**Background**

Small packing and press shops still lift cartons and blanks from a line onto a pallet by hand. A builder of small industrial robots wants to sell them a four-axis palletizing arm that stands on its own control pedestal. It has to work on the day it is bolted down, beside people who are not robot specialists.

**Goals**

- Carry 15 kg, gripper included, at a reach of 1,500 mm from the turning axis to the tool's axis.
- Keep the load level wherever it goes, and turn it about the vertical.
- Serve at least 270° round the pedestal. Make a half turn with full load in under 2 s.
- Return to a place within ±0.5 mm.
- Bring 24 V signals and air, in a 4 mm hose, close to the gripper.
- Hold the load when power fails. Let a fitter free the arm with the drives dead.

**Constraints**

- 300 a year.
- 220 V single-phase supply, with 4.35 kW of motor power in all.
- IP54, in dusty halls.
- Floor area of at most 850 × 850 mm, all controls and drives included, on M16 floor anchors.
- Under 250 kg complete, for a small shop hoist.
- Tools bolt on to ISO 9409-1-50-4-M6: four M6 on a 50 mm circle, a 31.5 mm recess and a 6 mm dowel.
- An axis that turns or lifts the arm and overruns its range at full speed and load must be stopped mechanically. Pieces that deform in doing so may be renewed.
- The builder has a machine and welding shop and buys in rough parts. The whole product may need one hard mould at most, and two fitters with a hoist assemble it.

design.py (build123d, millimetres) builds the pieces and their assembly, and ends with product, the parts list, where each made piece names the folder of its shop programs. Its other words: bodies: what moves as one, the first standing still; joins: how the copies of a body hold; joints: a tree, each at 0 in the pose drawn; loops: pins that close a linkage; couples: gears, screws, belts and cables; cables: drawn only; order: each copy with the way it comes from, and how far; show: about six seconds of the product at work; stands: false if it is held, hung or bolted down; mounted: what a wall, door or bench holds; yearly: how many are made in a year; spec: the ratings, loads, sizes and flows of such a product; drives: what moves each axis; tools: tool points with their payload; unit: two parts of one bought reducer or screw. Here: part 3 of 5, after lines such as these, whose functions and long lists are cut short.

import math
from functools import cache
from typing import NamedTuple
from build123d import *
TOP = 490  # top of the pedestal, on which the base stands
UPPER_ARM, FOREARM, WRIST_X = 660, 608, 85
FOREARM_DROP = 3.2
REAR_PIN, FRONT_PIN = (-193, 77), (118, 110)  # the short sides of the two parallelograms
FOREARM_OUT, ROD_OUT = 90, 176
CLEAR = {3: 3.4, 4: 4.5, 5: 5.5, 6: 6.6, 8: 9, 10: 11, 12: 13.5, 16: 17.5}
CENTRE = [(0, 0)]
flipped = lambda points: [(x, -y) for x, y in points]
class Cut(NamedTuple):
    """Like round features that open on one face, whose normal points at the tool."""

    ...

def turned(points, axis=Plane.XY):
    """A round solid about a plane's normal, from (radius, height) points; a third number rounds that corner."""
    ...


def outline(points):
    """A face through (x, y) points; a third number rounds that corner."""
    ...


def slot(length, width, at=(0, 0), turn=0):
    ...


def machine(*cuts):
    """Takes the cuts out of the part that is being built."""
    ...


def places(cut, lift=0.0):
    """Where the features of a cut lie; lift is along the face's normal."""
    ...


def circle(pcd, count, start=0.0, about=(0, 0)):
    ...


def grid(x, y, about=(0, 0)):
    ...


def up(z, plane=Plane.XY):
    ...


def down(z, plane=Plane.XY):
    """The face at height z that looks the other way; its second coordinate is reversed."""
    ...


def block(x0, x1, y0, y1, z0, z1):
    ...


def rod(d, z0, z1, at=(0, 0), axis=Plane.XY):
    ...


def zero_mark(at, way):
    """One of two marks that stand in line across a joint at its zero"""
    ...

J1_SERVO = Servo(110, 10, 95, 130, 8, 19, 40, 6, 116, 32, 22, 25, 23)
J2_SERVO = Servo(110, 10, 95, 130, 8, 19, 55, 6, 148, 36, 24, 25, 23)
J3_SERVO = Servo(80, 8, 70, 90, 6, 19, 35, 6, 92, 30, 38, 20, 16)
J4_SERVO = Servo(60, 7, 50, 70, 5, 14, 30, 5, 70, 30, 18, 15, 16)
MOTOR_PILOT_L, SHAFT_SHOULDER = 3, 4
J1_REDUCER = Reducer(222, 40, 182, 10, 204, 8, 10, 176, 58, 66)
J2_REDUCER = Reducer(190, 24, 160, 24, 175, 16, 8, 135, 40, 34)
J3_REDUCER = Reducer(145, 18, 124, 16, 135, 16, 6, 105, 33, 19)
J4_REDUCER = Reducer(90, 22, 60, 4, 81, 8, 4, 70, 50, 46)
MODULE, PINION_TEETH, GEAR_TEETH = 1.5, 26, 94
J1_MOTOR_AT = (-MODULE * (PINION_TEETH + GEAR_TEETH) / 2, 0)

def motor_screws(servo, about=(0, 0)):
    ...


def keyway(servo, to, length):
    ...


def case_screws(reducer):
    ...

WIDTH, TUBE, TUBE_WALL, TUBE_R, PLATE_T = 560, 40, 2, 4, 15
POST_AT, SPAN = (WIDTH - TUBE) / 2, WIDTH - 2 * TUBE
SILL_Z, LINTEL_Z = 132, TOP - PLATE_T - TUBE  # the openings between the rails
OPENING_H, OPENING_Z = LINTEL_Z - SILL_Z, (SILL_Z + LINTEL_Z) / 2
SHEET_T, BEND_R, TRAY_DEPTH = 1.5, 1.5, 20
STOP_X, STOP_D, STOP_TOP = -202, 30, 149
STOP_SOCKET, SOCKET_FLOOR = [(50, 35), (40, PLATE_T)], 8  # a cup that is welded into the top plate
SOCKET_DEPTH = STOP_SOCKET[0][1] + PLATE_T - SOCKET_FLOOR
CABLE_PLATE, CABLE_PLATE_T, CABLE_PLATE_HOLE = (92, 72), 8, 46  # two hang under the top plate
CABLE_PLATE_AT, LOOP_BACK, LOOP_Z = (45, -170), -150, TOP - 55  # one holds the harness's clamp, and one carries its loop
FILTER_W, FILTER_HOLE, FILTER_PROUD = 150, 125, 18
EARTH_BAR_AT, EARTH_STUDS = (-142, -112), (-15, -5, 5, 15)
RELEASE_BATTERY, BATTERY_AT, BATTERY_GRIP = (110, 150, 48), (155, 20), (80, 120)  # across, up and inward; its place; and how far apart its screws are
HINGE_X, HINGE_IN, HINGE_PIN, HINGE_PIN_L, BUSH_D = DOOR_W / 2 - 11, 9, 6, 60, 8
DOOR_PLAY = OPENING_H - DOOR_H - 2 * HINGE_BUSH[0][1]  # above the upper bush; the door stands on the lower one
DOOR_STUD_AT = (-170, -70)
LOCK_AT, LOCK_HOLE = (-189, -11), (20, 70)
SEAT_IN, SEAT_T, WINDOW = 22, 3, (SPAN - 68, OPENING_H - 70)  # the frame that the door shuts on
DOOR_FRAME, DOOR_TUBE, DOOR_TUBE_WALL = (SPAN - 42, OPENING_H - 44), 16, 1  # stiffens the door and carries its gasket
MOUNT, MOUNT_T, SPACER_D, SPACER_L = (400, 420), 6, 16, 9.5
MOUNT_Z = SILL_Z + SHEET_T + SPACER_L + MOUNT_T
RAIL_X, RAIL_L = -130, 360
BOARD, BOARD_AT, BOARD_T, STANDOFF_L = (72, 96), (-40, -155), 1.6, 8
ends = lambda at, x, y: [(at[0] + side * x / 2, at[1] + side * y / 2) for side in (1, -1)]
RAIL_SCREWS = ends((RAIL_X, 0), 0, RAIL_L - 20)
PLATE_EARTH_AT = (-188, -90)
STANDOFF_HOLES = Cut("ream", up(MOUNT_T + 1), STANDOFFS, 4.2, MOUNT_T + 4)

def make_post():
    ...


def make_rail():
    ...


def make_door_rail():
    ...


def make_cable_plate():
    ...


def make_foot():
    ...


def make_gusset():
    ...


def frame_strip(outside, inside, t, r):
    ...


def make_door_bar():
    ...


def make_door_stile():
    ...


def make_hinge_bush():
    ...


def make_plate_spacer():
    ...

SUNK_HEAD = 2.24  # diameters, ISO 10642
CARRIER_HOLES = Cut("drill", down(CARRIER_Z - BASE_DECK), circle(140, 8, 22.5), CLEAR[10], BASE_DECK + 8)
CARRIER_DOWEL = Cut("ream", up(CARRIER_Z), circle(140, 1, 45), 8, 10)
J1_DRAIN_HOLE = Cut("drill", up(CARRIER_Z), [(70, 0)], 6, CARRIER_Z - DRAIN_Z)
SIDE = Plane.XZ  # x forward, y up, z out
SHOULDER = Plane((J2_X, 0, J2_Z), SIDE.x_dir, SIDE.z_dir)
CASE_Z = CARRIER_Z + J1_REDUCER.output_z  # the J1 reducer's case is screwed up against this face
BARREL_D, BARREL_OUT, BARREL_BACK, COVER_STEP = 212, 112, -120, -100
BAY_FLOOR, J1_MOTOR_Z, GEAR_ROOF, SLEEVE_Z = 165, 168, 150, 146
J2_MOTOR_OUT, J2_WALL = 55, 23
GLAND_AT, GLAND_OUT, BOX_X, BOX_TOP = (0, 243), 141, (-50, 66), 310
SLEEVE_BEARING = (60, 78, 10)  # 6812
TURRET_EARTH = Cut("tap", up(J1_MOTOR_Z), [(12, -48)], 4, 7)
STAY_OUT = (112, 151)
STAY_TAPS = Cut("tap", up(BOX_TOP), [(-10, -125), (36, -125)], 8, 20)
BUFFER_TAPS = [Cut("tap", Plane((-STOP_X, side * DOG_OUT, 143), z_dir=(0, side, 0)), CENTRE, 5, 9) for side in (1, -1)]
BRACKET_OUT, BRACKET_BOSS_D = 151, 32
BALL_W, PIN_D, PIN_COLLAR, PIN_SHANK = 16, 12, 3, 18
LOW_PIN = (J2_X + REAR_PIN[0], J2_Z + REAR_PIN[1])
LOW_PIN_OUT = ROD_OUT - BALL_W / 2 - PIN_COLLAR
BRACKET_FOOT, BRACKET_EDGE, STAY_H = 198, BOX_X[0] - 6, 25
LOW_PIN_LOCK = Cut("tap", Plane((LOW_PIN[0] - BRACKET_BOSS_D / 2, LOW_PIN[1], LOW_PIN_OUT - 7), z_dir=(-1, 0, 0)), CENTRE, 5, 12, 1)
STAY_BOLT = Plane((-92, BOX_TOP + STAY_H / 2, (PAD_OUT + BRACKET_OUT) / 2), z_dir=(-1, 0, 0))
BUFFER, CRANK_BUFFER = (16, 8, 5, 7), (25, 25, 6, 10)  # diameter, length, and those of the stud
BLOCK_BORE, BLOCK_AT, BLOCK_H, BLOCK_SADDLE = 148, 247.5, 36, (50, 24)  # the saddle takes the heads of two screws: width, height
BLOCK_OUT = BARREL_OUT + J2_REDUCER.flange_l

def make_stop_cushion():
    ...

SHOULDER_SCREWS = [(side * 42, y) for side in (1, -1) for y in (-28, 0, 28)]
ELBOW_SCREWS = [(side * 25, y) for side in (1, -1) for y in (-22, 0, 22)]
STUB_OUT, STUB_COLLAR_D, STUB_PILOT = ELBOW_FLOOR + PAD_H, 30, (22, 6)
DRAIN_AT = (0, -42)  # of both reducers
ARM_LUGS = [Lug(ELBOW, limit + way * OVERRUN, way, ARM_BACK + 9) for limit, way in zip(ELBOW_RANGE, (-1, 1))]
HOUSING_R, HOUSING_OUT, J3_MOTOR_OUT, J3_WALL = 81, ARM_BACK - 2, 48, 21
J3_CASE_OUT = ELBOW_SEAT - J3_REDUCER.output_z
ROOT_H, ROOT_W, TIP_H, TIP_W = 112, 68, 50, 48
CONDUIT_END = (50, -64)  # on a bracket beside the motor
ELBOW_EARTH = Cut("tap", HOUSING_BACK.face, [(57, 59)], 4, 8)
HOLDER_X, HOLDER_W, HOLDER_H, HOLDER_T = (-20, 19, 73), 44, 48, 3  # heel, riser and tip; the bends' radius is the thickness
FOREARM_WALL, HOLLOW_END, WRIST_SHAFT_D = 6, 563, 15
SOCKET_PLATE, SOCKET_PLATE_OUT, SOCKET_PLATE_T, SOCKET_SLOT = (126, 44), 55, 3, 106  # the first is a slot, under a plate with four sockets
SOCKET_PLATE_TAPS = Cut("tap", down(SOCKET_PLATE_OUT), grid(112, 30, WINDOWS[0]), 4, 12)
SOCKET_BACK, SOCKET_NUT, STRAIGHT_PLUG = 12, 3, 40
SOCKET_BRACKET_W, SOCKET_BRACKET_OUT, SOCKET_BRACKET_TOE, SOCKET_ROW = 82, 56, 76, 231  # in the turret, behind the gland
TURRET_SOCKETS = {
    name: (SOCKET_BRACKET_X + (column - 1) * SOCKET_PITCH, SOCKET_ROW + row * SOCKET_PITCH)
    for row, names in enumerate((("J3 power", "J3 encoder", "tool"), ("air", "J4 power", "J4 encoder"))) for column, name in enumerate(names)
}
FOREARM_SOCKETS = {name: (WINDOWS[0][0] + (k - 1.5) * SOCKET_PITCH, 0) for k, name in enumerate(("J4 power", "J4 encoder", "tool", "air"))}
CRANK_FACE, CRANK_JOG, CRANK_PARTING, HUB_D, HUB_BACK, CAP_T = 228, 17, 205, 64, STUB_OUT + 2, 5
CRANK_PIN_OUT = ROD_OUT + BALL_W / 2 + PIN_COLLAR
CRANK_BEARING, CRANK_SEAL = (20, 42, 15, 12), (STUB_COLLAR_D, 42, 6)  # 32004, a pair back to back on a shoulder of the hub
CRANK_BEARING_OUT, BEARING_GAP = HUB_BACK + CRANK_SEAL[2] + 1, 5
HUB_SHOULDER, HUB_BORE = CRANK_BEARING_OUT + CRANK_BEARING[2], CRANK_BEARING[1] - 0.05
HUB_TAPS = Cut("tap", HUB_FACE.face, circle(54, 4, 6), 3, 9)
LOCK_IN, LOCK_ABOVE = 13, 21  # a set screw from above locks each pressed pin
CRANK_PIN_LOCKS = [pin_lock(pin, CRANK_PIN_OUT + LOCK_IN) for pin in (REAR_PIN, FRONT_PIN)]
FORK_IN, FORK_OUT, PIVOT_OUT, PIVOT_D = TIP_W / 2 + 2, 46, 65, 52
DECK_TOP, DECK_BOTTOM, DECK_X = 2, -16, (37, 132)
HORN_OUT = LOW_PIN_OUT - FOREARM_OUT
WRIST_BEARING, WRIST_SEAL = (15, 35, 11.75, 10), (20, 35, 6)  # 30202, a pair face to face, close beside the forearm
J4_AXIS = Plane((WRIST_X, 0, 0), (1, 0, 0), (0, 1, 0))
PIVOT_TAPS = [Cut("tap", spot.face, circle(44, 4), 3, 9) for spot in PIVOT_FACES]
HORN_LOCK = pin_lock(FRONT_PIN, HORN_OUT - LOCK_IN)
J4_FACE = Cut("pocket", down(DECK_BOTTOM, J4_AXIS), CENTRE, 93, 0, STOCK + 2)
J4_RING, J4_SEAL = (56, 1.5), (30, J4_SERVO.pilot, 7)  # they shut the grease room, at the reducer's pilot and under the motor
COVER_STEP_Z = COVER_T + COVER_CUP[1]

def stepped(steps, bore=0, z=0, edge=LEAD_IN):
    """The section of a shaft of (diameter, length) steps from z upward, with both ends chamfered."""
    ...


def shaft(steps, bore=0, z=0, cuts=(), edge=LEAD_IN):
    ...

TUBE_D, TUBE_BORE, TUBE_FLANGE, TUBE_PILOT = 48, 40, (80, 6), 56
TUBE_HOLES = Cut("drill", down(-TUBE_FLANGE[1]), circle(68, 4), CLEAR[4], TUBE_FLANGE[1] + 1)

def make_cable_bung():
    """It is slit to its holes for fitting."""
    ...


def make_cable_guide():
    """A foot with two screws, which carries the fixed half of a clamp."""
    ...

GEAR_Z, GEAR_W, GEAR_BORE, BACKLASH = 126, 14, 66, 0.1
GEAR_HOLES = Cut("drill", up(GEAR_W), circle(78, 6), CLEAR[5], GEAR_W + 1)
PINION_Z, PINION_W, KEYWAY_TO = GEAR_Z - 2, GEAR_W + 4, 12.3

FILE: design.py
GLAND_PLATE, GLAND_THREAD, GLAND_HOLE = (96, 4), 32, 32.3
GLAND_PLATE_SPOTS = Cut("pocket", up(GLAND_PLATE[1]), circle(86, 4), 6, 2)
GLAND_PLATE_HOLES = Cut("drill", GLAND_PLATE_SPOTS.face, GLAND_PLATE_SPOTS.at, CLEAR[3], GLAND_PLATE[1] + 1)


def make_gland_plate():
    return shaft([GLAND_PLATE], GLAND_HOLE, cuts=[GLAND_PLATE_SPOTS, GLAND_PLATE_HOLES])


STAY_X = (BRACKET_EDGE, 52)
STAY_SPOTS = Cut("pocket", up(BOX_TOP + STAY_H), STAY_TAPS.at, 14, 9)
STAY_HOLES = Cut("drill", STAY_SPOTS.face, STAY_TAPS.at, CLEAR[8], STAY_H + 1)
STAY_END_TAP = Cut("tap", Plane((BRACKET_EDGE, -STAY_BOLT.origin.Z, STAY_BOLT.origin.Y), z_dir=(-1, 0, 0)), CENTRE, 8, 18)


def make_bracket_stay():
    with BuildPart() as stay:
        add(block(*STAY_X, -STAY_OUT[1], -STAY_OUT[0], BOX_TOP, BOX_TOP + STAY_H))
        machine(STAY_SPOTS, STAY_HOLES, STAY_END_TAP)
    return stay.part


BEARING_STACK = 2 * CRANK_BEARING[2] + BEARING_GAP
STUB = [(STUB_PILOT[0] - 0.02, STUB_PILOT[1] - 0.5), (STUB_COLLAR_D, CRANK_BEARING_OUT - STUB_OUT - 1), (26, 1), (CRANK_BEARING[0], BEARING_STACK - 0.5)]
SHIM_T = 0.5  # a shim between the crank's cones, and one under each wrist cap, is peeled until the bearings have no end play
INNER_SPACER = ((26, BEARING_GAP - SHIM_T), 20.1)
CRANK_SHIM, WRIST_SHIM = (20.2, 26, SHIM_T), (WRIST_BEARING[1] - 6, WRIST_BEARING[1] - 0.2, SHIM_T)
WRIST_SEAL_OUT = FORK_IN + 1
WRIST_BEARING_OUT = WRIST_SEAL_OUT + WRIST_SEAL[2] + 1
WRIST_SHIM_OUT = WRIST_BEARING_OUT + WRIST_BEARING[2]
CRANK_CAP = [(HUB_BORE - 0.05, 4.5), (HUB_D, CAP_T)]
WRIST_CAP = [(WRIST_BEARING[1] - 0.05, PIVOT_OUT - WRIST_SHIM_OUT - SHIM_T), (PIVOT_D, CAP_T)]


def make_crank_stub():
    return shaft(STUB, CLEAR[10], -STUB[0][1])


def make_inner_spacer():
    return shaft(INNER_SPACER[:1], INNER_SPACER[1])


def cap_cuts(steps, taps):
    """The hollow of a cap's spigot, and its sunk screws."""
    (spigot, length), _ = steps
    return [Cut("pocket", down(-length), CENTRE, round(spigot) - 6, length), Cut("pocket", up(CAP_T), taps.at, 6, 3), Cut("drill", up(CAP_T), taps.at, CLEAR[3], CAP_T + 1)]


def make_crank_cap():
    return shaft(CRANK_CAP, z=-CRANK_CAP[0][1], cuts=cap_cuts(CRANK_CAP, HUB_TAPS))


def make_wrist_cap():
    return shaft(WRIST_CAP, z=-WRIST_CAP[0][1], cuts=cap_cuts(WRIST_CAP, PIVOT_TAPS[0]))


WRIST_SHAFT = [(WRIST_SHAFT_D + 0.02, 2 * WRIST_SHIM_OUT)]
WRIST_SPACER = ((20, WRIST_BEARING_OUT - TIP_W / 2), WRIST_SHAFT_D + 0.1)


def make_wrist_shaft():
    return shaft(WRIST_SHAFT)


def make_wrist_spacer():
    return shaft(WRIST_SPACER[:1], WRIST_SPACER[1])


# levelling rods: each has a right-hand and a left-hand end, and is turned by its flats until the flange is level
ROD_D, ROD_WALL, ROD_THREAD, EYE_L, EYE_D, EYE_W = 18, 2, 12, 52, 36, 12
PLUG_TIP, PLUG_SHOULDER, PLUG_BODY, PLUG_FLATS = 32, 74, 22, (15, 2, 16)  # the first two from the eye's centre; flats: across, and from, to past the shoulder
ROD_PLUG = [(ROD_THREAD, PLUG_SHOULDER - PLUG_TIP - 4), (9.5, 4), (ROD_D, PLUG_BODY), (ROD_D - 2 * ROD_WALL - 0.1, 15)]
ROD_NUT = (18, 6)
ROD_PIN = [(PIN_D + 0.03, PIN_SHANK), (16, PIN_COLLAR), (PIN_D - 0.02, BALL_W - 0.3)]
ROD_PIN_TAP = Cut("tap", up(PIN_COLLAR + BALL_W - 0.3), CENTRE, 6, 13)
tube_length = lambda link: link - 2 * (PLUG_SHOULDER + PLUG_BODY)


def rod_tube(link):
    with BuildPart() as tube:
        with BuildSketch():
            Circle(ROD_D / 2)
            Circle(ROD_D / 2 - ROD_WALL, mode=Mode.SUBTRACT)
        extrude(amount=tube_length(link))
    return tube.part


def make_rear_rod():
    return rod_tube(UPPER_ARM)


def make_top_rod():
    return rod_tube(FOREARM)


def make_rod_plug():
    across, z0, z1 = PLUG_FLATS
    with BuildPart() as plug:
        add(shaft(ROD_PLUG, z=PLUG_TIP - PLUG_SHOULDER))
        with Locations(*[(0, side * (across + 4) / 2, (z0 + z1) / 2) for side in (1, -1)]):
            Box(ROD_D, 4, z1 - z0, mode=Mode.SUBTRACT)
    return plug.part


def make_left_rod_plug():
    """The same plug, with a left-hand thread."""
    return make_rod_plug()


def make_rod_pin():
    return shaft(ROD_PIN, z=-PIN_SHANK, cuts=[ROD_PIN_TAP])


# tool flange: the threads, recess and dowel hole of ISO 9409-1-50-4-M6; tools centre in the recess, as the rim is wider than the standard's 63
FLANGE_D, FLANGE_T, FLANGE_PILOT = 68, 14, 40
TOOL_FLANGE = [(FLANGE_PILOT - 0.02, 3), (FLANGE_D, FLANGE_T)]
FLANGE_RECESS = Cut("seat", up(FLANGE_T), CENTRE, 31.5, 6)
FLANGE_TAPS = Cut("tap", up(FLANGE_T), circle(50, 4, 45), 6, 10)
FLANGE_DOWEL = Cut("ream", up(FLANGE_T), [(25, 0)], 6, 7)
FLANGE_SPOTS = Cut("pocket", up(FLANGE_T), circle(56, 8, 22.5), 8, 5)
FLANGE_HOLES = Cut("drill", up(FLANGE_T), FLANGE_SPOTS.at, CLEAR[4], FLANGE_T + 1)
FLANGE_PIN = Cut("ream", down(0), [(-28, 0)], 4, 5)  # clocks it on the reducer
FLANGE_MARK = zero_mark((FLANGE_D / 2, 0, FLANGE_T / 2), (1, 0, 0))


def make_tool_flange():
    return shaft(TOOL_FLANGE, z=-TOOL_FLANGE[0][1], cuts=[FLANGE_RECESS, FLANGE_TAPS, FLANGE_DOWEL, FLANGE_SPOTS, FLANGE_HOLES, FLANGE_PIN, FLANGE_MARK])


# ---------------------------------------------------------------- standard parts
HEAD = {3: (5.5, 2.5), 4: (7, 3), 5: (8.5, 4), 6: (10, 5), 8: (13, 6), 10: (16, 8), 12: (18, 10), 16: (24, 14)}  # head, socket


def hexagon(across, z0, z1):
    return Solid.extrude(Face(Wire.make_polygon([(*p, z0) for p in circle(across / math.cos(math.pi / 6), 6)])), (0, 0, z1 - z0))


def socketed(section, across, top, depth):
    with BuildPart() as screw:
        add(turned(section))
        add(hexagon(across, top - depth, top), mode=Mode.SUBTRACT)
    return screw.part


def shank(d, length):
    tip = min(0.12 * d, 0.6)
    return [(0, -length), (d / 2 - tip, -length), (d / 2, tip - length), (d / 2, 0)]


@cache
def make_cap_screw(d, length):
    head, socket = HEAD[d]
    return socketed([*shank(d, length), (head / 2, 0), (head / 2, 0.9 * d), (head / 2 - 0.09 * d, d), (0, d)], socket, d, 0.55 * d)


@cache
def make_button_screw(d, length):
    head, height = 1.9 * d, 0.55 * d
    return socketed([*shank(d, length), (head / 2, 0), (head / 2, 0.15 * height), (0.45 * head, 0.4 * height), (0.21 * head, height), (0, height)], 0.6 * d, height, 0.6 * height)


@cache
def make_sunk_screw(d, length):
    """Its origin is the middle of the head's top."""
    head = SUNK_HEAD * d
    return socketed([*shank(d, length)[:-1], (d / 2, (d - head) / 2), (head / 2, 0), (0, 0)], 0.6 * d, 0, 0.36 * d)


@cache
def make_set_screw(d, length):
    return socketed([*shank(d, length), (0, 0)], d / 2, 0, 0.4 * length)


@cache
def make_plug_screw(d, head):
    """A sealing plug with a socket head."""
    return socketed([*shank(d, 8), (head / 2, 0), (head / 2, 3, 1), (0, 3)], d / 2, 3, 5)


@cache
def make_nut(d, across, height):
    with BuildPart() as nut:
        add(hexagon(across, 0, height))
        add(rod(d, 0, height), mode=Mode.SUBTRACT)
    return nut.part


@cache
def make_ring(bore, outside, width):
    """A washer, a seal or one ring of a bearing."""
    return turned([(bore / 2, 0), (outside / 2, 0), (outside / 2, width), (bore / 2, width)])


def bearing_rings(bore, outside, width):
    """Inner and outer ring; the row of balls is drawn as a bead on the inner one."""
    split = bore + 0.32 * (outside - bore)
    row = lambda play: Pos(Z=width / 2) * Solid.make_torus(split / 2, 0.16 * (outside - bore) / 2 + play)
    return make_ring(bore, split, width) + row(0), make_ring(split + 0.6, outside, width) - row(0.05)


@cache
def taper_rings(bore, outside, width, cup):
    """Cone, with its rollers drawn as one, and cup; the cone's back stands on z = 0."""
    mouth, rib = width - cup, bore / 2 + 0.2 * (outside - bore)
    race = lambda z, play=0: (outside / 2 - 1.5 - (z - mouth) / 4 - play, z)
    cone_ring = turned([(bore / 2, 0), (rib, 0), (rib, 1), race(mouth, 0.05), race(width - 1, 0.05), (rib - 1, width - 1), (rib - 1, width), (bore / 2, width)])
    return cone_ring, turned([race(mouth), (outside / 2, mouth), (outside / 2, width), race(width)])


@cache
def make_lip_seal(bore, outside, width):
    """Its steel case is 0.3 larger than its seat."""
    r, rim = bore / 2 - 0.2, (outside + 0.3) / 2
    return turned([(rim, 0), (rim, width), (rim - 2, width), (rim - 2, 1.5), (r + 2.5, 1.5), (r + 2.5, width - 1), (r, width - 2.5), (r + 1, 0)])


@cache
def make_o_ring(bore, cord):
    with BuildPart() as ring:
        Torus((bore + cord) / 2, cord / 2)
    return ring.part


@cache
def make_dowel(d, length):
    return turned(stepped([(d, length)], edge=d / 10))


DIAMOND_GRIP, DIAMOND_PLAY, DIAMOND_LAND, DIAMOND_WAIST = 0.02, 0.04, 0.2, 0.7  # the last two in diameters


def make_diamond_pin(d, length):
    """A round shank that is pressed in, and a head that bears on two lands; it gives 0.09 each way along x"""
    land, waist, half = DIAMOND_LAND * d / 2, DIAMOND_WAIST * d / 2, length / 2
    tip = math.sqrt((d - DIAMOND_PLAY) ** 2 / 4 - land**2)
    side = [(land, -d), (land, -tip), (waist, 0), (land, tip), (land, d)]
    with BuildPart() as pin:
        add(turned(stepped([(d + DIAMOND_GRIP, half), (d - DIAMOND_PLAY, half)], edge=d / 10)))
        with BuildSketch(up(half)):
            Circle(d)
            Polygon(*side, *[(-x, -y) for x, y in side], align=None, mode=Mode.SUBTRACT)
        extrude(amount=half, mode=Mode.SUBTRACT)
    return pin.part


def make_eye_bolt():  # DIN 580 M10
    with BuildPart() as bolt:
        add(turned([*shank(10, 17), (12.5, 0), (12.5, 4), (9, 8), (0, 8)]))
        with Locations(Location((0, 0, 24), (90, 0, 0))):
            Torus(17.5, 5)
    return bolt.part


def make_buffer(d, length, stud, stud_l):
    return turned([*shank(stud, stud_l), (d / 2, 0), (d / 2, length, 3), (0, length)])


CONDUIT_SEAT = 4


@cache
def make_gland(thread, cable, length, bore=None):
    """A cable gland, its thread pointing to -z; a conduit ends in it, on the rim of a smaller bore."""
    with BuildPart() as gland:
        add([rod(thread, -10, length / 2), hexagon(thread + 8, 0, length / 3), hexagon(thread + 8, length / 2, length - 6)])
        add(turned([(0, length - 6), (thread / 2 + 3.5, length - 6), (thread / 2 + 3.5, length, 4), (0, length)]))
        add([rod(cable + 0.5, CONDUIT_SEAT, length), rod((bore or cable) + 0.5, -10, CONDUIT_SEAT)], mode=Mode.SUBTRACT)
    return gland.part


@cache
def make_grommet(hole, wall, bore):
    return turned([(bore / 2, 2), (hole / 2 + 3, 2, 1), (hole / 2 + 3, 0), (hole / 2 + 0.2, 0), (hole / 2 + 0.2, -wall), (bore / 2, -wall)])


def make_rod_end():
    """The eye of an M12 rod end; its shank points along +x."""
    with BuildPart() as eye:
        add(turned([(PIN_D / 2 + 3, -EYE_W / 2), (EYE_D / 2, -EYE_W / 2, 2), (EYE_D / 2, EYE_W / 2, 2), (PIN_D / 2 + 3, EYE_W / 2)]))
        add(turned([(0, 13), (6, 13), (9.5, 21), (9.5, EYE_L - 6), (11, EYE_L - 6), (11, EYE_L), (6, EYE_L), (6, EYE_L - 26), (0, EYE_L - 26)], Plane.YZ))
        Sphere(11.15, mode=Mode.SUBTRACT)
    return eye.part


def make_rod_ball():
    with BuildPart() as ball:
        Sphere(11.1)
        add(block(-12, 12, -12, 12, -BALL_W / 2, BALL_W / 2), mode=Mode.INTERSECT)
        add(rod(PIN_D, -BALL_W, BALL_W), mode=Mode.SUBTRACT)
    return ball.part


# ---------------------------------------------------------------- servo motors (origin: mounting face; the shaft points along +z)
SOCKET_L, ENCODER_SOCKET, SOCKET_ELBOW = 8, 12, (17, 26)  # the J2 motor's power socket is angled toward its flange
LARGE_PLUG, PLUG_AXIS, PLUG_TAIL = (27, 60), 18, 30
TAILS = {J1_SERVO: ((0, 1, 0), (0, -1, 0)), J2_SERVO: ((0, 1, 0), (0, -1, 0)), J3_SERVO: ((0, 0, 1), (0, 1, 0)), J4_SERVO: ((0, 1, 0), (0, 1, 0))}  # how the angled plugs are turned


def clipped_square(side, corner):
    h = side / 2
    return outline([(sx * a, sy * b) for sx, sy, turn in ((1, 1, 1), (-1, 1, -1), (-1, -1, 1), (1, -1, -1)) for a, b in ((h, h - corner), (h - corner, h))[::turn]])


def servo_sockets(servo):
    """Where the power and brake plug, and the encoder plug, screw on."""
    back = servo.stator_l + servo.brake_l
    rise, side = SOCKET_ELBOW
    power = Plane((servo.frame / 2, 0, servo.brake_l / 2 - back), TAILS[servo][0], (1, 0, 0))
    if servo is J2_SERVO:
        power = Plane(power.origin + Vector(rise, 0, side / 2), power.x_dir, (0, 0, 1))
    return power, Plane((0.37 * servo.frame, 0, -back - servo.encoder_l / 2), TAILS[servo][1], (1, 0, 0))


def servo_body(servo):
    """The body's section: its corners are cut back to let a key reach the screws."""
    return clipped_square(servo.frame, servo.frame - math.sqrt(2) * (servo.pcd / 2 - HEAD[servo.screw][0] / 2 - 1))


def make_stator(servo):
    with BuildPart() as stator:
        extrude(clipped_square(servo.frame, servo.frame / 20), servo.flange, dir=(0, 0, -1))
        extrude(servo_body(servo), servo.stator_l, dir=(0, 0, -1))
        add(rod(servo.pilot - 0.02, 0, MOTOR_PILOT_L))
        add([rod(CLEAR[servo.screw], -servo.flange, 0, at) for at in motor_screws(servo)], mode=Mode.SUBTRACT)
        add([rod(servo.journal + 0.1, -servo.stator_l, MOTOR_PILOT_L), rod(servo.frame / 2 + 1, 12 - servo.stator_l, -16)], mode=Mode.SUBTRACT)
    return stator.part


def make_rotor(servo):
    back = servo.stator_l + servo.brake_l
    with BuildPart() as rotor:
        add(turned(stepped([(8, 8), (servo.journal, back + SHAFT_SHOULDER), (servo.shaft - 0.02, servo.shaft_l - SHAFT_SHOULDER)], z=-back - 8)))
        add(rod(servo.frame / 2, 12.1 - servo.stator_l, -16.1))  # magnets
        add(rod(0.6 * servo.frame, -servo.stator_l - 10, -servo.stator_l - 6))  # brake disc
        add(rod(0.4 * servo.frame, -back - 8, -back - 7))  # encoder disc
        add(block(0, servo.shaft / 2 + 0.4 * servo.key, 0.02 - servo.key / 2, servo.key / 2 - 0.02, 14, servo.shaft_l - 2))
        add(rod(SHAFT_TAP[servo], servo.shaft_l - 16, servo.shaft_l), mode=Mode.SUBTRACT)
    return rotor.part


def make_brake(servo):
    back = servo.stator_l + servo.brake_l
    with BuildPart() as brake:
        extrude(Pos(Z=-back) * servo_body(servo), servo.brake_l, dir=(0, 0, 1))
        socket, (rise, side) = servo_sockets(servo)[0], SOCKET_ELBOW
        add(rod(servo.socket, 0, SOCKET_L, axis=socket))
        if servo is J2_SERVO:
            add(block(-rise, side / 2, -side / 2, side / 2, -side, 0).moved(Pos(socket.origin)))
        add([rod(servo.journal + 0.5, -back, 0), rod(0.6 * servo.frame + 2, -servo.stator_l - 10.3, -servo.stator_l - 5.7)], mode=Mode.SUBTRACT)
    return brake.part


def make_encoder(servo):
    back = servo.stator_l + servo.brake_l
    with BuildPart() as encoder:
        extrude(Pos(Z=-back) * clipped_square(0.74 * servo.frame, 0.16 * servo.frame), servo.encoder_l, dir=(0, 0, -1))
        chamfer(encoder.faces().sort_by(Axis.Z)[0].edges(), 2)
        add(rod(ENCODER_SOCKET, -1, SOCKET_L, axis=servo_sockets(servo)[1]))
        if servo is J3_SERVO:  # breather
            add([rod(d, -back - servo.encoder_l - length, -back - 1, (-17, -10)) for d, length in ((15, 12), (7, 26))])
        add(rod(0.4 * servo.frame + 4, -back - 12, -back), mode=Mode.SUBTRACT)
    return encoder.part


def make_large_plug():
    (d, length), r = LARGE_PLUG, J1_SERVO.socket / 2
    return turned([(r, 1), (d / 2, 1), (d / 2, 20), (r + 1, 21), (r + 1, length - 12), (r - 2, length - 10), (r - 2, length, 2), (0, length), (0, SOCKET_L), (r, SOCKET_L)])


def make_angled_plug(thread):
    """Its cable leaves along +x."""
    r = thread / 2
    with BuildPart() as plug:
        add(turned([(r, 1), (r + 2, 1), (r + 2, 10), (r + 1, 11), (r + 1, PLUG_AXIS + r + 1, 3), (0, PLUG_AXIS + r + 1), (0, SOCKET_L), (r, SOCKET_L)]))
        add(turned([(0, 0), (r - 1, 0), (r - 1, PLUG_TAIL, 1), (0, PLUG_TAIL)], Plane((0, 0, PLUG_AXIS), z_dir=(1, 0, 0))))
    return plug.part


@cache
def make_straight_plug(thread):
    r, length = thread / 2, STRAIGHT_PLUG
    return turned([(r, 1), (r + 2, 1), (r + 2, 14), (r + 1, 15), (r + 1, length - 8), (r - 1, length), (0, length), (0, SOCKET_L), (r, SOCKET_L)])


@cache
def make_panel_socket(thread):
    """It goes through a plate from behind, and a nut holds it; its origin is on the plate's face."""
    return turned(stepped([(thread + 4, SOCKET_BACK), (thread, SOCKET_PLATE_T + SOCKET_NUT + SOCKET_L)], z=-SOCKET_PLATE_T - SOCKET_BACK))


SHAFT_TAP = {J1_SERVO: 6, J2_SERVO: 6, J3_SERVO: 6, J4_SERVO: 5}

# ---------------------------------------------------------------- reducers (origin: the case's seat; the output faces +z)
RING_CORD = 2.5
J1_CARRIER_TAPS = [
    Cut("tap", up(J1_REDUCER.output_z), CARRIER_HOLES.at, 10, 22),
    Cut("tap", up(J1_REDUCER.output_z), TUBE_HOLES.at, 4, 10),
]
J2_CARRIER_TAPS = [Cut("tap", up(J2_REDUCER.output_z), SHOULDER_SCREWS, 10, 21), Cut("tap", up(J2_REDUCER.output_z), [DRAIN_AT], 6, 12)]
J3_CARRIER_TAPS = [Cut("tap", up(J3_REDUCER.output_z), ELBOW_SCREWS, 8, 16), Cut("tap", up(J3_REDUCER.output_z), [DRAIN_AT], 6, 10)]
J4_OUTPUT_TAPS = [Cut("tap", up(J4_REDUCER.output_z), FLANGE_HOLES.at, 4, 10)]
ring_groove = lambda reducer: (reducer.pilot - 4, -reducer.pilot_l / 2 + (4 if reducer is J3_REDUCER else 0))  # its root, and where it lies


def make_reducer_case(reducer):
    """The pin ring, with the outer races of the two main bearings beside it."""
    r, pilot, z = reducer.output_d / 2 + 0.05, reducer.pilot / 2 - 0.01, reducer.flange_l
    r, (root, at) = min(r, pilot - 6), ring_groove(reducer)
    with BuildPart() as case:
        add(turned([
            (r, -reducer.pilot_l), (pilot - 1, -reducer.pilot_l), (pilot, 1 - reducer.pilot_l), (pilot, at - 1.75), (root / 2, at - 1.75), (root / 2, at + 1.75), (pilot, at + 1.75),
            (pilot, 0), (reducer.flange_d / 2, 0), (reducer.flange_d / 2, z), (pilot, z), (pilot, reducer.output_z - 7), (r, reducer.output_z - 7),
            (r, z), (r - 8, z), (r - 8, 0), (r, 0),
        ]))
        add([rod(CLEAR[reducer.screw], 0, z, at) for at in case_screws(reducer)], mode=Mode.SUBTRACT)
    return case.part


def make_reducer_carrier(reducer, taps, dowel):
    """Output flange, cycloid discs and hold flange, as one."""
    r, z, face = min(reducer.output_d / 2, reducer.pilot / 2 - 6.05), reducer.flange_l, reducer.output_z
    out = reducer.output_d / 2 - 0.01
    if reducer is J1_REDUCER:
        inside = [(TUBE_PILOT / 2, face), (TUBE_PILOT / 2, face - 14), (reducer.bore / 2, face - 14)]
    else:
        inside = [(0, face), (0, face - 5), (reducer.bore / 2, face - 5)]
    with BuildPart() as carrier:
        add(turned([
            (reducer.bore / 2, -reducer.pilot_l), (r, -reducer.pilot_l), (r, -0.05), (r - 8, -0.05), (r - 8, z + 0.05), (r, z + 0.05),
            *([(r, face - 6.5), (out, face - 6.5)] if out > r else [(out, face - 6.5)]), (out, face - 0.8), (out - 0.8, face), *inside,
        ]))
        add([rod(cut.d, face - cut.depth, face, at) for cut in taps for at in cut.at], mode=Mode.SUBTRACT)
        add(rod(dowel.d, face - 11, face, dowel.at), mode=Mode.SUBTRACT)
        if reducer is J1_REDUCER:
            add(rod(J1_DRAIN_HOLE.d, -reducer.pilot_l, face, J1_DRAIN_HOLE.at[0]), mode=Mode.SUBTRACT)
    return carrier.part


class Dowel(NamedTuple):
    d: float
    at: tuple


J1_DOWEL, J2_DOWEL, J3_DOWEL = Dowel(8, flipped(CARRIER_DOWEL.at)[0]), Dowel(10, (0, 50)), Dowel(8, (0, 40))
SLEEVE_TAPS = Cut("tap", up(GEAR_Z), GEAR_HOLES.at, 5, 12)


def make_j1_sleeve():
    """The J1 reducer's hollow input, which carries the centre gear (heights as on the turret)."""
    steps = [(J1_REDUCER.bore - 0.1, 38), (90, 12), (GEAR_BORE - 0.02, SLEEVE_Z - GEAR_Z), (SLEEVE_BEARING[0], SLEEVE_BEARING[2])]
    with BuildPart() as sleeve:
        add(turned(stepped(steps, TUBE_D + 4, GEAR_Z - 50)))
        add([rod(5, GEAR_Z - 12, GEAR_Z, at) for at in SLEEVE_TAPS.at], mode=Mode.SUBTRACT)
    return sleeve.part


J2_INPUT, J3_INPUT, J4_INPUT = [(32, 77)], [(32, 35), (17, 32)], [(J4_SEAL[0], 9), (44, 20)]
INPUT_START = {J2_SERVO: 6, J3_SERVO: 6, J4_SERVO: 5}
input_end = lambda servo, steps: INPUT_START[servo] + sum(length for _, length in steps)


def make_input(servo, steps):
    """An input gear or wave generator, keyed on its motor's shaft (origin as the motor)."""
    with BuildPart() as gear:
        add(turned(stepped(steps, CLEAR[SHAFT_TAP[servo]], INPUT_START[servo])))
        add([rod(servo.shaft, 0, servo.shaft_l), keyway(servo, servo.shaft / 2 + 0.45 * servo.key, servo.shaft_l)], mode=Mode.SUBTRACT)
    return gear.part


def make_circular_spline():
    """The fixed part of the J4 unit, with the outer race of its crossed-roller bearing."""
    unit = J4_REDUCER
    with BuildPart() as case:
        add(turned([
            (25.5, -unit.pilot_l), (unit.pilot / 2 - 0.5, -unit.pilot_l), (unit.pilot / 2 - 0.01, 0.5 - unit.pilot_l), (unit.pilot / 2 - 0.01, 0), (unit.flange_d / 2, 0), (unit.flange_d / 2, unit.flange_l, 1),
            (28, unit.flange_l), (28, 19), (32, 19), (32, 11), (25.5, 11),
        ]))
        add([rod(CLEAR[unit.screw], 0, unit.flange_l, at) for at in case_screws(unit)], mode=Mode.SUBTRACT)
    return case.part


RIM_NOTCHES, RIM_NOTCH = 12, (7, 3)  # round the edge of the J4 output, above the tool flange


def make_flexspline():
    unit = J4_REDUCER
    with BuildPart() as output:
        add(turned([
            (unit.bore / 2, -3), (25, -3), (25, 11.05), (31.95, 11.05), (31.95, 18.95), (27.95, 18.95), (27.95, unit.flange_l + 0.5), (unit.output_d / 2, unit.flange_l + 0.5),
            (unit.output_d / 2, unit.output_z, 1), (FLANGE_PILOT / 2, unit.output_z), (FLANGE_PILOT / 2, unit.output_z - 4), (0, unit.output_z - 4), (0, 30), (unit.bore / 2, 30),
        ]))
        add([rod(cut.d, unit.output_z - cut.depth, unit.output_z, at) for cut in J4_OUTPUT_TAPS for at in cut.at], mode=Mode.SUBTRACT)
        add([rod(RIM_NOTCH[0], unit.output_z - RIM_NOTCH[1], unit.output_z, at) for at in circle(unit.output_d, RIM_NOTCHES, 15)], mode=Mode.SUBTRACT)
        add(rod(FLANGE_PIN.d, unit.output_z - 7, unit.output_z, FLANGE_PIN.at[0]), mode=Mode.SUBTRACT)
    return output.part


# ---------------------------------------------------------------- panel devices (origin: the panel's outer face; +z is outside)
LOUVRE_GASKET = [(FILTER_W - 6,) * 2, (FILTER_HOLE + 7,) * 2]
LOUVRE_FOAM, LOUVRE_GROOVE = 4, 2.6


def make_louvre_gasket():
    return frame_strip(*LOUVRE_GASKET, LOUVRE_FOAM, 2)


def make_louvre():
    """A filter louvre that clips into a square hole."""
    half, neck, slats = FILTER_W / 2, FILTER_HOLE / 2 - 0.2, 12
    pitch = (FILTER_W - 20) / slats
    teeth = [p for k in range(slats) for p in ((20 - half + k * pitch, FILTER_PROUD - 7), (20 - half + k * pitch + 2, FILTER_PROUD - 7), (20 - half + k * pitch + 2, FILTER_PROUD), (20 - half + k * pitch + 4, FILTER_PROUD))]
    with BuildPart() as louvre:
        extrude(Plane.YZ * outline([(-half, 0), (-half, FILTER_PROUD), (18 - half, FILTER_PROUD), *teeth, (half, FILTER_PROUD - 7), (half, 0)]), half, both=True)
        add(block(-neck, neck, -neck, neck, -14, 0))
        add(block(2 - neck, neck - 2, 2 - neck, neck - 2, -11, FILTER_PROUD - 9), mode=Mode.SUBTRACT)
        add([block(4 - neck, neck - 4, 20 - half + k * pitch - 1.5, 20 - half + k * pitch + 2, 0, FILTER_PROUD - 6) for k in range(slats)], mode=Mode.SUBTRACT)
        add([rod(114, -14, -10), frame_strip(*LOUVRE_GASKET, LOUVRE_GROOVE, 2)], mode=Mode.SUBTRACT)
        for side in (1, -1):
            extrude(Plane.XZ * outline([(side * neck, -SHEET_T), (side * (neck + 0.8), -SHEET_T), (side * neck, -9)]), 15, both=True)
    return louvre.part


def make_fan():
    with BuildPart() as fan:
        add(block(-60, 60, -60, 60, -52, -14))
        add(rod(114, -52, -14), mode=Mode.SUBTRACT)
        add([rod(50, -52, -16), block(-58, 58, -3, 3, -52, -48), block(-3, 3, -58, 58, -52, -48)])
        add([block(24, 55, -14, 14, -1, 1).rotate(Axis.X, 35).moved(Location((0, 0, -32), (0, 0, 72 * k))) for k in range(5)])
    return fan.part


def barrel(length=16):  # each head comes with its own panel seal, which isn't drawn
    return [(0, -length), (11, -length), (11, 0)]


def make_bezel():
    return turned([*barrel(), (15, 0), (15, 4), (0, 4)])


def make_button_cap():
    return turned([(0, 4), (15, 4), (15, 11, 3), (0, 12)])


def make_release_guard():
    """A bezel whose shroud stands 6 beyond its button."""
    return turned([*barrel(), (20, 0), (20, 18, 1), (16, 18), (16, 4), (0, 4)])


def make_mode_lock():
    return turned([*barrel(), (15, 0), (15, 10, 2), (0, 10)])


def make_mode_key():
    with BuildPart() as key:
        add(rod(14, 10, 12))
        extrude(Plane.YZ * outline([(-4, 11), (4, 11), (4, 16), (11, 18, 3), (11, 34, 6), (-11, 34, 6), (-11, 18, 3), (-4, 16)]), 1, both=True)
    return key.part


def make_stop_collar():
    return turned([*barrel(), (30, 0), (30, 2), (14, 2), (14, 14), (0, 14)])


def make_mushroom():
    return turned([(0, 14), (20, 14), (20, 25, 6), (0, 28)])


def make_isolator_plate():
    with BuildPart() as plate:
        with BuildSketch():
            RectangleRounded(76, 76, 4)
        extrude(amount=6)
        add(turned([*barrel(), (25, 0), (25, 8), (0, 8)]))
    return plate.part


def make_isolator_knob():
    with BuildPart() as knob:
        add(turned([(0, 8), (23, 8), (22, 20, 5), (10, 24), (9, 32, 3), (0, 32)]))
        extrude(Pos(Z=10) * outline([(-7, -42, 3), (7, -42, 3), (8, 0), (-8, 0)]), 20, dir=(0, 0, 1))
    return knob.part


ISOLATOR_BLOCK, STOP_BLOCK, BUTTON_BLOCK, MODE_BLOCK = (56, 56, 62), (32, 42, 48), (30, 40, 44), (42, 42, 64)

@cache
def make_contact_block(w, h, depth):
    """The part of a switch that screws onto its barrel behind the panel."""
    with BuildPart() as contacts:
        add(block(-w / 2, w / 2, -h / 2, h / 2, -SHEET_T - depth, -SHEET_T))
        add(rod(22, -18, 0), mode=Mode.SUBTRACT)
    return contacts.part


def make_wall_socket():
    return turned([(0, -14), (10, -14), (10, 0), (14, 0), (14, 4), (11, 4), (11, 20, 2), (0, 20)])


def make_tool_outlet():
    return turned([(0, -8), (6, -8), (6, 0), (8, 0), (8, 4), (6, 4), (6, 14, 1), (0, 14)])


def make_lock_case():
    (w, h), neck = LOCK_HOLE, 0.2
    with BuildPart() as case:
        extrude(slot(86, 28, turn=90), 5, dir=(0, 0, 1))
        chamfer(case.faces().sort_by(Axis.Z)[-1].edges(), 1.5)
        add(block(neck - w / 2, w / 2 - neck, neck - h / 2, h / 2 - neck, -SEAT_IN - SEAT_T, 0))
        for side in (1, -1):
            extrude(Plane.YZ * outline([(side * (h / 2 - neck), -SHEET_T), (side * (h / 2 + 0.6), -SHEET_T), (side * (h / 2 - neck), -9)]), 5, both=True)
        add(rod(10.2, -30, 5, LOCK_SPINDLE), mode=Mode.SUBTRACT)
    return case.part


LOCK_SPINDLE, CAM_REACH, CAM_Z = (0, -20), 25, -SEAT_IN - SEAT_T - 0.05
LUG_T, LUG_BARREL = 1, (11, 0, 9)


def make_lock_handle():
    with BuildPart() as handle:
        extrude(Pos(Z=5.1) * slot(68, 16, turn=90), 2.4, dir=(0, 0, 1))
        add([rod(10, CAM_Z, 6, LOCK_SPINDLE), block(-3, 3, -3, 3, -2.9, 0).moved(Pos(*LOCK_SPINDLE, CAM_Z))])
        add([block(-1, 1, -4, 4, 4, 8).moved(Pos(*LOCK_SPINDLE)), rod(4, CAM_Z - 3, CAM_Z + 8, LOCK_SPINDLE)], mode=Mode.SUBTRACT)
    return handle.part


def make_lock_cam():
    """A tongue whose bent edges draw the door in."""
    half = [(3, 0), (14, -4.5), (14, -7.5), (4, -3)]
    with BuildPart() as cam:
        extrude(Plane.YZ.offset(-CAM_REACH) * outline(half + [(-y, z) for y, z in half[::-1]]), CAM_REACH + 8, dir=(1, 0, 0))
        add(block(-3.05, 3.05, -3.05, 3.05, -3, 0), mode=Mode.SUBTRACT)
    return cam.part


def make_earth_lug():
    with BuildPart() as lug:
        extrude(slot(18, 8, (5, 0)), LUG_T, dir=(0, 0, 1))
        add(rod(5, 0, LUG_BARREL[2], LUG_BARREL[:2]))
        add(rod(4.3, 0, LUG_T), mode=Mode.SUBTRACT)
    return lug.part


def make_weld_stud():
    return turned([*shank(4, 10), (2.75, 0), (2.75, 1), (0, 1)])


# ---------------------------------------------------------------- units on the mounting plate (origin: middle of their foot)
FOOT_T = 2


@cache
def make_unit(x, y, height, screws, terminals, fins):
    """A boxed unit with two screwed feet, terminal plugs on its face and fins at its side."""
    with BuildPart() as unit:
        add(block(-x / 2, x / 2, -y / 2, y / 2, 0, height))
        add(block(-screws[0] / 2 - 5, screws[0] / 2 + 5, -screws[1] / 2 - 5, screws[1] / 2 + 5, 0, FOOT_T))
        add([rod(CLEAR[4], 0, FOOT_T, at) for at in ends((0, 0), *screws)], mode=Mode.SUBTRACT)
        if terminals:
            with Locations((0, 0, height + 4)), GridLocations(x / terminals, 1, terminals, 1):
                Box(x / terminals - 8, min(y - 10, 20), 8)
        if fins:
            add([block(-x / 2, x / 2, y / 2 - fins, y / 2, z, z + 7) for z in range(12, height - 40, 10)], mode=Mode.SUBTRACT)
    return unit.part


def make_din_rail():  # EN 60715, 35 x 7.5
    half = [(12.5, 1), (12.5, 7.5), (17.5, 7.5), (17.5, 6.5), (13.5, 6.5), (13.5, 0)]
    with BuildPart() as rail:
        extrude(Plane.XZ * outline(half + [(-x, z) for x, z in half[::-1]]), RAIL_L / 2, both=True)
        add([rod(CLEAR[4], 0, 1, (0, y)) for _, y in RAIL_SCREWS], mode=Mode.SUBTRACT)
    return rail.part


@cache
def make_module(width, height):
    """A module that clips on the rail, with a terminal ledge at each end."""
    half = [(17.5, 7.5), (17.5, 6.5), (16.9, 6.5), (18, 3), (45, 3), (45, height - 20), (24, height - 20), (24, height)]
    with BuildPart() as module:
        extrude(Plane.XZ * outline(half + [(-x, z) for x, z in half[::-1]]), width / 2, both=True)
    return module.part


def make_earth_bar():
    with BuildPart() as bar:
        add(block(-20, 20, -20, 20, 0, 8))
        add([rod(3, 0, 8, at) for at in grid(29, 29)], mode=Mode.SUBTRACT)
        add([rod(5, 8, 16, (x, 0)) for x in EARTH_STUDS])
    return bar.part


def make_release_battery():
    """It is screwed to the back wall from outside."""
    x, y, depth = RELEASE_BATTERY
    with BuildPart() as battery:
        add(block(-x / 2, x / 2, -y / 2, y / 2, 0, depth))
        add([rod(4, 0, 8, at) for at in grid(*BATTERY_GRIP)], mode=Mode.SUBTRACT)
    return battery.part


def make_standoff():
    return make_ring(3, STANDOFF_HOLES.d, STANDOFF_L + MOUNT_T)


# ---------------------------------------------------------------- where everything stands
BASE = Pos(0, 0, TOP)
MIDDLE = BASE * SIDE.location
AT_J2 = BASE * SHOULDER.location
AT_J3 = AT_J2 * Pos(0, UPPER_ARM)
FORE = AT_J3 * Rot(Z=-FOREARM_DROP)
WRIST = FORE * Pos(FOREARM, 0, FOREARM_OUT) * Rot(Z=FOREARM_DROP)
OVER = Rot(X=180)
J1_UNIT, J2_UNIT, J3_UNIT, J4_UNIT = BASE * down(CASE_Z).location, AT_J2 * Pos(Z=BARREL_OUT), FORE * Pos(Z=J3_CASE_OUT), WRIST * J4_FACE.face.location
J3_OUTPUT = AT_J3 * Pos(Z=J3_CASE_OUT)
J1_MOTOR = BASE * Pos(*J1_MOTOR_AT, J1_MOTOR_Z) * OVER
J2_MOTOR = AT_J2 * Pos(Z=J2_MOTOR_OUT) * Rot(Z=270)
J3_MOTOR = FORE * Pos(Z=J3_MOTOR_OUT)
J4_MOTOR = WRIST * down(DECK_TOP, J4_AXIS).location * Rot(Z=-90)
MOTORS = [(J1_MOTOR, J1_SERVO), (J2_MOTOR, J2_SERVO), (J3_MOTOR, J3_SERVO), (J4_MOTOR, J4_SERVO)]
PLUGS = [motor * socket.location for motor, servo in MOTORS for socket in servo_sockets(servo)]
PINION_TURN = Rot(Z=180 / PINION_TEETH)
PINION = BASE * Pos(*J1_MOTOR_AT, PINION_Z) * Rot(Z=-180 / PINION_TEETH)
COVER = AT_J2 * Pos(Z=BARREL_BACK - COVER_STEP_Z)
FLANGE = J4_UNIT * Pos(Z=J4_REDUCER.output_z)
GLAND = MIDDLE * Pos(*GLAND_AT, GLAND_OUT)
HOLDER = FORE * Pos(0, CONDUIT_END[1], J3_MOTOR_OUT) * OVER
FITTINGS = [GLAND * Pos(Z=GLAND_PLATE[1]), HOLDER * Pos(CONDUIT_END[0], 0, HOLDER_H)]
CABLE_PLATES = [Plane((*at, LOOP_Z), (0, 0, -1), way).location for at, way in ((CABLE_PLATE_AT, (-1, 0, 0)), ((LOOP_BACK, (CABLE_PLATE_AT[1] - CABLE_PLATE_T) / 2), (0, 1, 0)))]
GUIDES = [BASE * Pos(Z=J1_MOTOR_Z), CABLE_PLATES[0] * Pos(Z=CABLE_PLATE_T)]
FOREARM_PLATE = FORE * SOCKET_PLATE_TAPS.face.location
AT_TURRET = {name: MIDDLE * Pos(*at, SOCKET_BRACKET_OUT) for name, at in TURRET_SOCKETS.items()}
AT_FOREARM = {name: FOREARM_PLATE * Pos(*at, SOCKET_PLATE_T) * Rot(Z=90) for name, at in FOREARM_SOCKETS.items()}
POWER_SOCKETS, SIGNAL_SOCKETS, AIR_UNIONS = (
    [place for end in (AT_TURRET, AT_FOREARM) for name, place in end.items() if name.endswith(uses)] for uses in ("power", ("encoder", "tool"), "air")
)
ON_NUT = Pos(Z=SOCKET_NUT)
STOP_BLOCK_AT = AT_J2 * Pos(Z=BLOCK_OUT) * Rot(Z=BLOCK_AT)
BUFFERS = [frame * cut.face.location for frame, cut in (*[(BASE, cut) for cut in BUFFER_TAPS], *[(AT_J2, lug.tap) for lug in ARM_LUGS])]
SOCKET = Pos(STOP_X, 0, TOP - SOCKET_DEPTH - SOCKET_FLOOR)
# the four rod pins, each with its journal along +z, and the rod ends on them, with their shanks along +x
PINS = [MIDDLE * Pos(*LOW_PIN, LOW_PIN_OUT), AT_J3 * Pos(*REAR_PIN, CRANK_PIN_OUT) * OVER, AT_J3 * Pos(*FRONT_PIN, CRANK_PIN_OUT) * OVER, WRIST * Pos(*FRONT_PIN, HORN_OUT)]
PIN_LOCKS = [(MIDDLE, LOW_PIN_LOCK, BRACKET_BOSS_D / 2), *[(AT_J3, cut, LOCK_ABOVE) for cut in CRANK_PIN_LOCKS], (WRIST, HORN_LOCK, LOCK_ABOVE)]
EYES = [
    MIDDLE * Pos(*LOW_PIN, ROD_OUT) * Rot(Z=90), AT_J3 * Pos(*REAR_PIN, ROD_OUT) * Rot(Z=-90),
    AT_J3 * Pos(*FRONT_PIN, ROD_OUT) * Rot(Z=-FOREARM_DROP), WRIST * Pos(*FRONT_PIN, ROD_OUT - FOREARM_OUT) * Rot(Z=180 - FOREARM_DROP),
]
RIGHT_EYES, LEFT_EYES = EYES[::2], EYES[1::2]
on_rod = lambda eye, distance: eye * Pos(X=distance) * Rot(Y=90)
QUARTERS = [Rot(Z=90 * k) for k in range(4)]
# walls: z points into the pedestal, y up
wall = lambda turn: Rot(Z=turn) * Plane((-WIDTH / 2, 0, OPENING_Z), (0, 1, 0), (1, 0, 0)).location
PANEL, DOORWAY, BACK_WALL, SIDE_WALL = wall(0), wall(90), wall(180), wall(270)
DOOR = DOORWAY * Pos(Y=-DOOR_PLAY / 2)
framing = lambda turn, across: DOOR * Rot(Z=turn) * Pos((across - DOOR_TUBE) / 2, 0, SHEET_T + DOOR_TUBE / 2) * Rot(X=90)
outside = lambda sheet, at: sheet * Pos(*at) * Rot(Y=180)
LOCK = outside(DOOR, (-LOCK_AT[0], LOCK_AT[1]))
HINGES = [Pos(HINGE_X, HINGE_IN - WIDTH / 2, SILL_Z), Pos(HINGE_X, HINGE_IN - WIDTH / 2, LINTEL_Z) * OVER]
RAILS_Z = (SILL_Z - TUBE / 2, LINTEL_Z + TUBE / 2)
lying = lambda turn, z: Rot(Z=90 * turn) * Plane((-SPAN / 2, -POST_AT, z), (0, 1, 0), (1, 0, 0)).location
MOUNTED = Pos(Z=MOUNT_Z)
DOOR_EARTH = DOOR * Pos(*DOOR_STUD_AT, SHEET_T + 1)
EARTHS = [MOUNTED * Pos(*PLATE_EARTH_AT) * Rot(Z=90), BASE * places(TURRET_EARTH)[0] * Rot(Z=60), FORE * places(ELBOW_EARTH)[0] * Rot(Z=180)]
MODULES = {  # y, width, height
    "Terminals-1": (140, 36, 55), "Breaker-1": (102, 36, 78), "Contactor-1": (59, 45, 92), "Contactor-2": (12, 45, 92),
    "Safety relay-1": (-26, 23, 110), "Control breaker-1": (-48, 18, 78), "Power supply-1": (-90, 63, 120), "IO module-1": (-148, 50, 70),
}
railed = lambda name: Pos(RAIL_X, MODULES[name][0], MOUNT_Z) * make_module(*MODULES[name][1:])
mounted = lambda unit: MOUNTED * Pos(*unit.at) * make_unit(*unit[1:])
# fasteners: diameter and length; those on the arm are of class 12.9, and go in with threadlocker, which also seals their threads, dowels with retaining compound
CAP_SCREWS = {
    "Earth screw": (4, 6), "Plate screw": (5, 20), "Unit screw": (4, 8), "Rail screw": (4, 6), "Board screw": (3, 8), "Clamp screw": (5, 25), "Socket plate screw": (4, 10),
    "J1 case screw": (10, 55), "J1 carrier screw": (10, 35), "Tube screw": (4, 14), "Gear screw": (5, 25), "J1 motor screw": (8, 20), "J1 input screw": (6, 20), "Guide screw": (4, 10),
    "Hood screw": (5, 12), "Gland plate screw": (3, 8), "Bracket screw": (8, 40), "Stay screw": (8, 30), "Stay bolt": (8, 50),
    "J2 case screw": (8, 50), "Stop block screw": (8, 65), "J2 input screw": (6, 40), "J2 motor screw": (8, 20), "Shoulder screw": (10, 40), "Elbow screw": (8, 30),
    "Stop post screw": (12, 70), "J3 case screw": (6, 30), "J3 input screw": (6, 50), "J3 motor screw": (6, 20), "Conduit bracket screw": (5, 12),
    "Forearm screw": (10, 30), "Stub screw": (10, 70), "Crank cap screw": (3, 8), "Pin screw": (6, 12), "Wrist cap screw": (3, 8),
    "J4 case screw": (4, 30), "J4 input screw": (5, 16), "J4 motor screw": (5, 16), "Flange screw": (4, 16),
}
BUTTON_SCREWS = {
    "Cam screw": (4, 8), "Earth bar screw": (3, 8), "Battery screw": (4, 8), "Cover screw": (4, 10), "Stop bar screw": (6, 12),
}
SUNK_SCREWS = {"Base screw": (10, 25)}
SET_SCREWS = {
    "Pinion screw": (4, 5), "Pin lock screw": (5, 8), "Shaft lock screw": (6, 16),
}
DOWELS = {"Base dowel": (10, 20), "Forearm dowel": (8, 20), "Bracket dowel": (6, 16)}
# where a pilot or a round dowel centres a piece, a diamond pin only clocks it
DIAMOND_PINS = {"J1 dowel": (8, 18), "Shoulder dowel": (10, 20), "Elbow dowel": (8, 18), "Forearm pin": (8, 20), "Flange dowel": (4, 10)}
DRAIN_SCREWS = {"Shoulder drain screw": (6, 30), "Elbow drain screw": (6, 20)}
WASHERS = {"Shoulder washer": (10.5, 20, 2), "Elbow washer": (8.4, 16, 1.6)}
FASTENERS = [
    (CAP_SCREWS, make_cap_screw, "ISO4762 M"), (BUTTON_SCREWS, make_button_screw, "ISO7380 M"), (SUNK_SCREWS, make_sunk_screw, "ISO10642 M"),
    (SET_SCREWS, make_set_screw, "ISO4026 M"), (DOWELS, make_dowel, "ISO2338 "),
]


def fastener(name):
    return next(make(*sizes[name]) for sizes, make, _ in FASTENERS if name in sizes)


def fixed(frame, cut, screw, lift=0.0):
    """One screw, dowel or plug in each feature of a cut."""
    return [frame * place * screw for place in places(cut, lift)]


def clocking(frame, cut, name):
    """A diamond pin, pressed in by half its length, with its lands across the line to what centres the piece."""
    (d, length), ((u, v),) = DIAMOND_PINS[name], cut.at
    return fixed(frame, cut, Rot(Z=math.degrees(math.atan2(v, u))) * make_diamond_pin(d, length), -length / 2)


def reducer_screws(unit, reducer, screw):
    return [unit * Pos(*at, reducer.flange_l) * screw for at in case_screws(reducer)]


def servo_screws(motor, servo, screw):
    return [motor * Pos(*at, -servo.flange) * OVER * screw for at in motor_screws(servo)]


def pilot_ring(unit, reducer):
    root, at = ring_groove(reducer)
    return unit * Pos(Z=at) * make_o_ring(root, RING_CORD)


if __name__ == "__main__":
    post, rail, foot, gusset, eye_bolt, spacer, bush = make_post(), make_rail(), make_foot(), make_gusset(), make_eye_bolt(), make_plate_spacer(), make_hinge_bush()
    louvre, bezel, button_cap, standoff, buffer = make_louvre(), make_bezel(), make_button_cap(), make_standoff(), make_buffer(*BUFFER)
    large_plug, small_plug, encoder_plug = make_large_plug(), make_angled_plug(J3_SERVO.socket), make_angled_plug(ENCODER_SOCKET)
    wall_socket, outlet, bung, guide, cable_plate = make_wall_socket(), make_tool_outlet(), make_cable_bung(), make_cable_guide(), make_cable_plate()
    guard, cushion, power, signal = make_release_guard(), make_stop_cushion(), J3_SERVO.socket, ENCODER_SOCKET
    rod_pin, rod_plug, rod_end, rod_ball, wrist_cap, wrist_spacer = make_rod_pin(), make_rod_plug(), make_rod_end(), make_rod_ball(), make_wrist_cap(), make_wrist_spacer()
    door_rail, door_bar, door_stile, lug = make_door_rail(), make_door_bar(), make_door_stile(), make_earth_lug()
    left_plug, rod_nut = make_left_rod_plug(), make_nut(ROD_THREAD, *ROD_NUT)
    crank_bearings = [AT_J3 * Pos(Z=CRANK_BEARING_OUT), AT_J3 * Pos(Z=CRANK_BEARING_OUT + BEARING_STACK) * OVER]
    cheeks = [WRIST, WRIST * OVER]
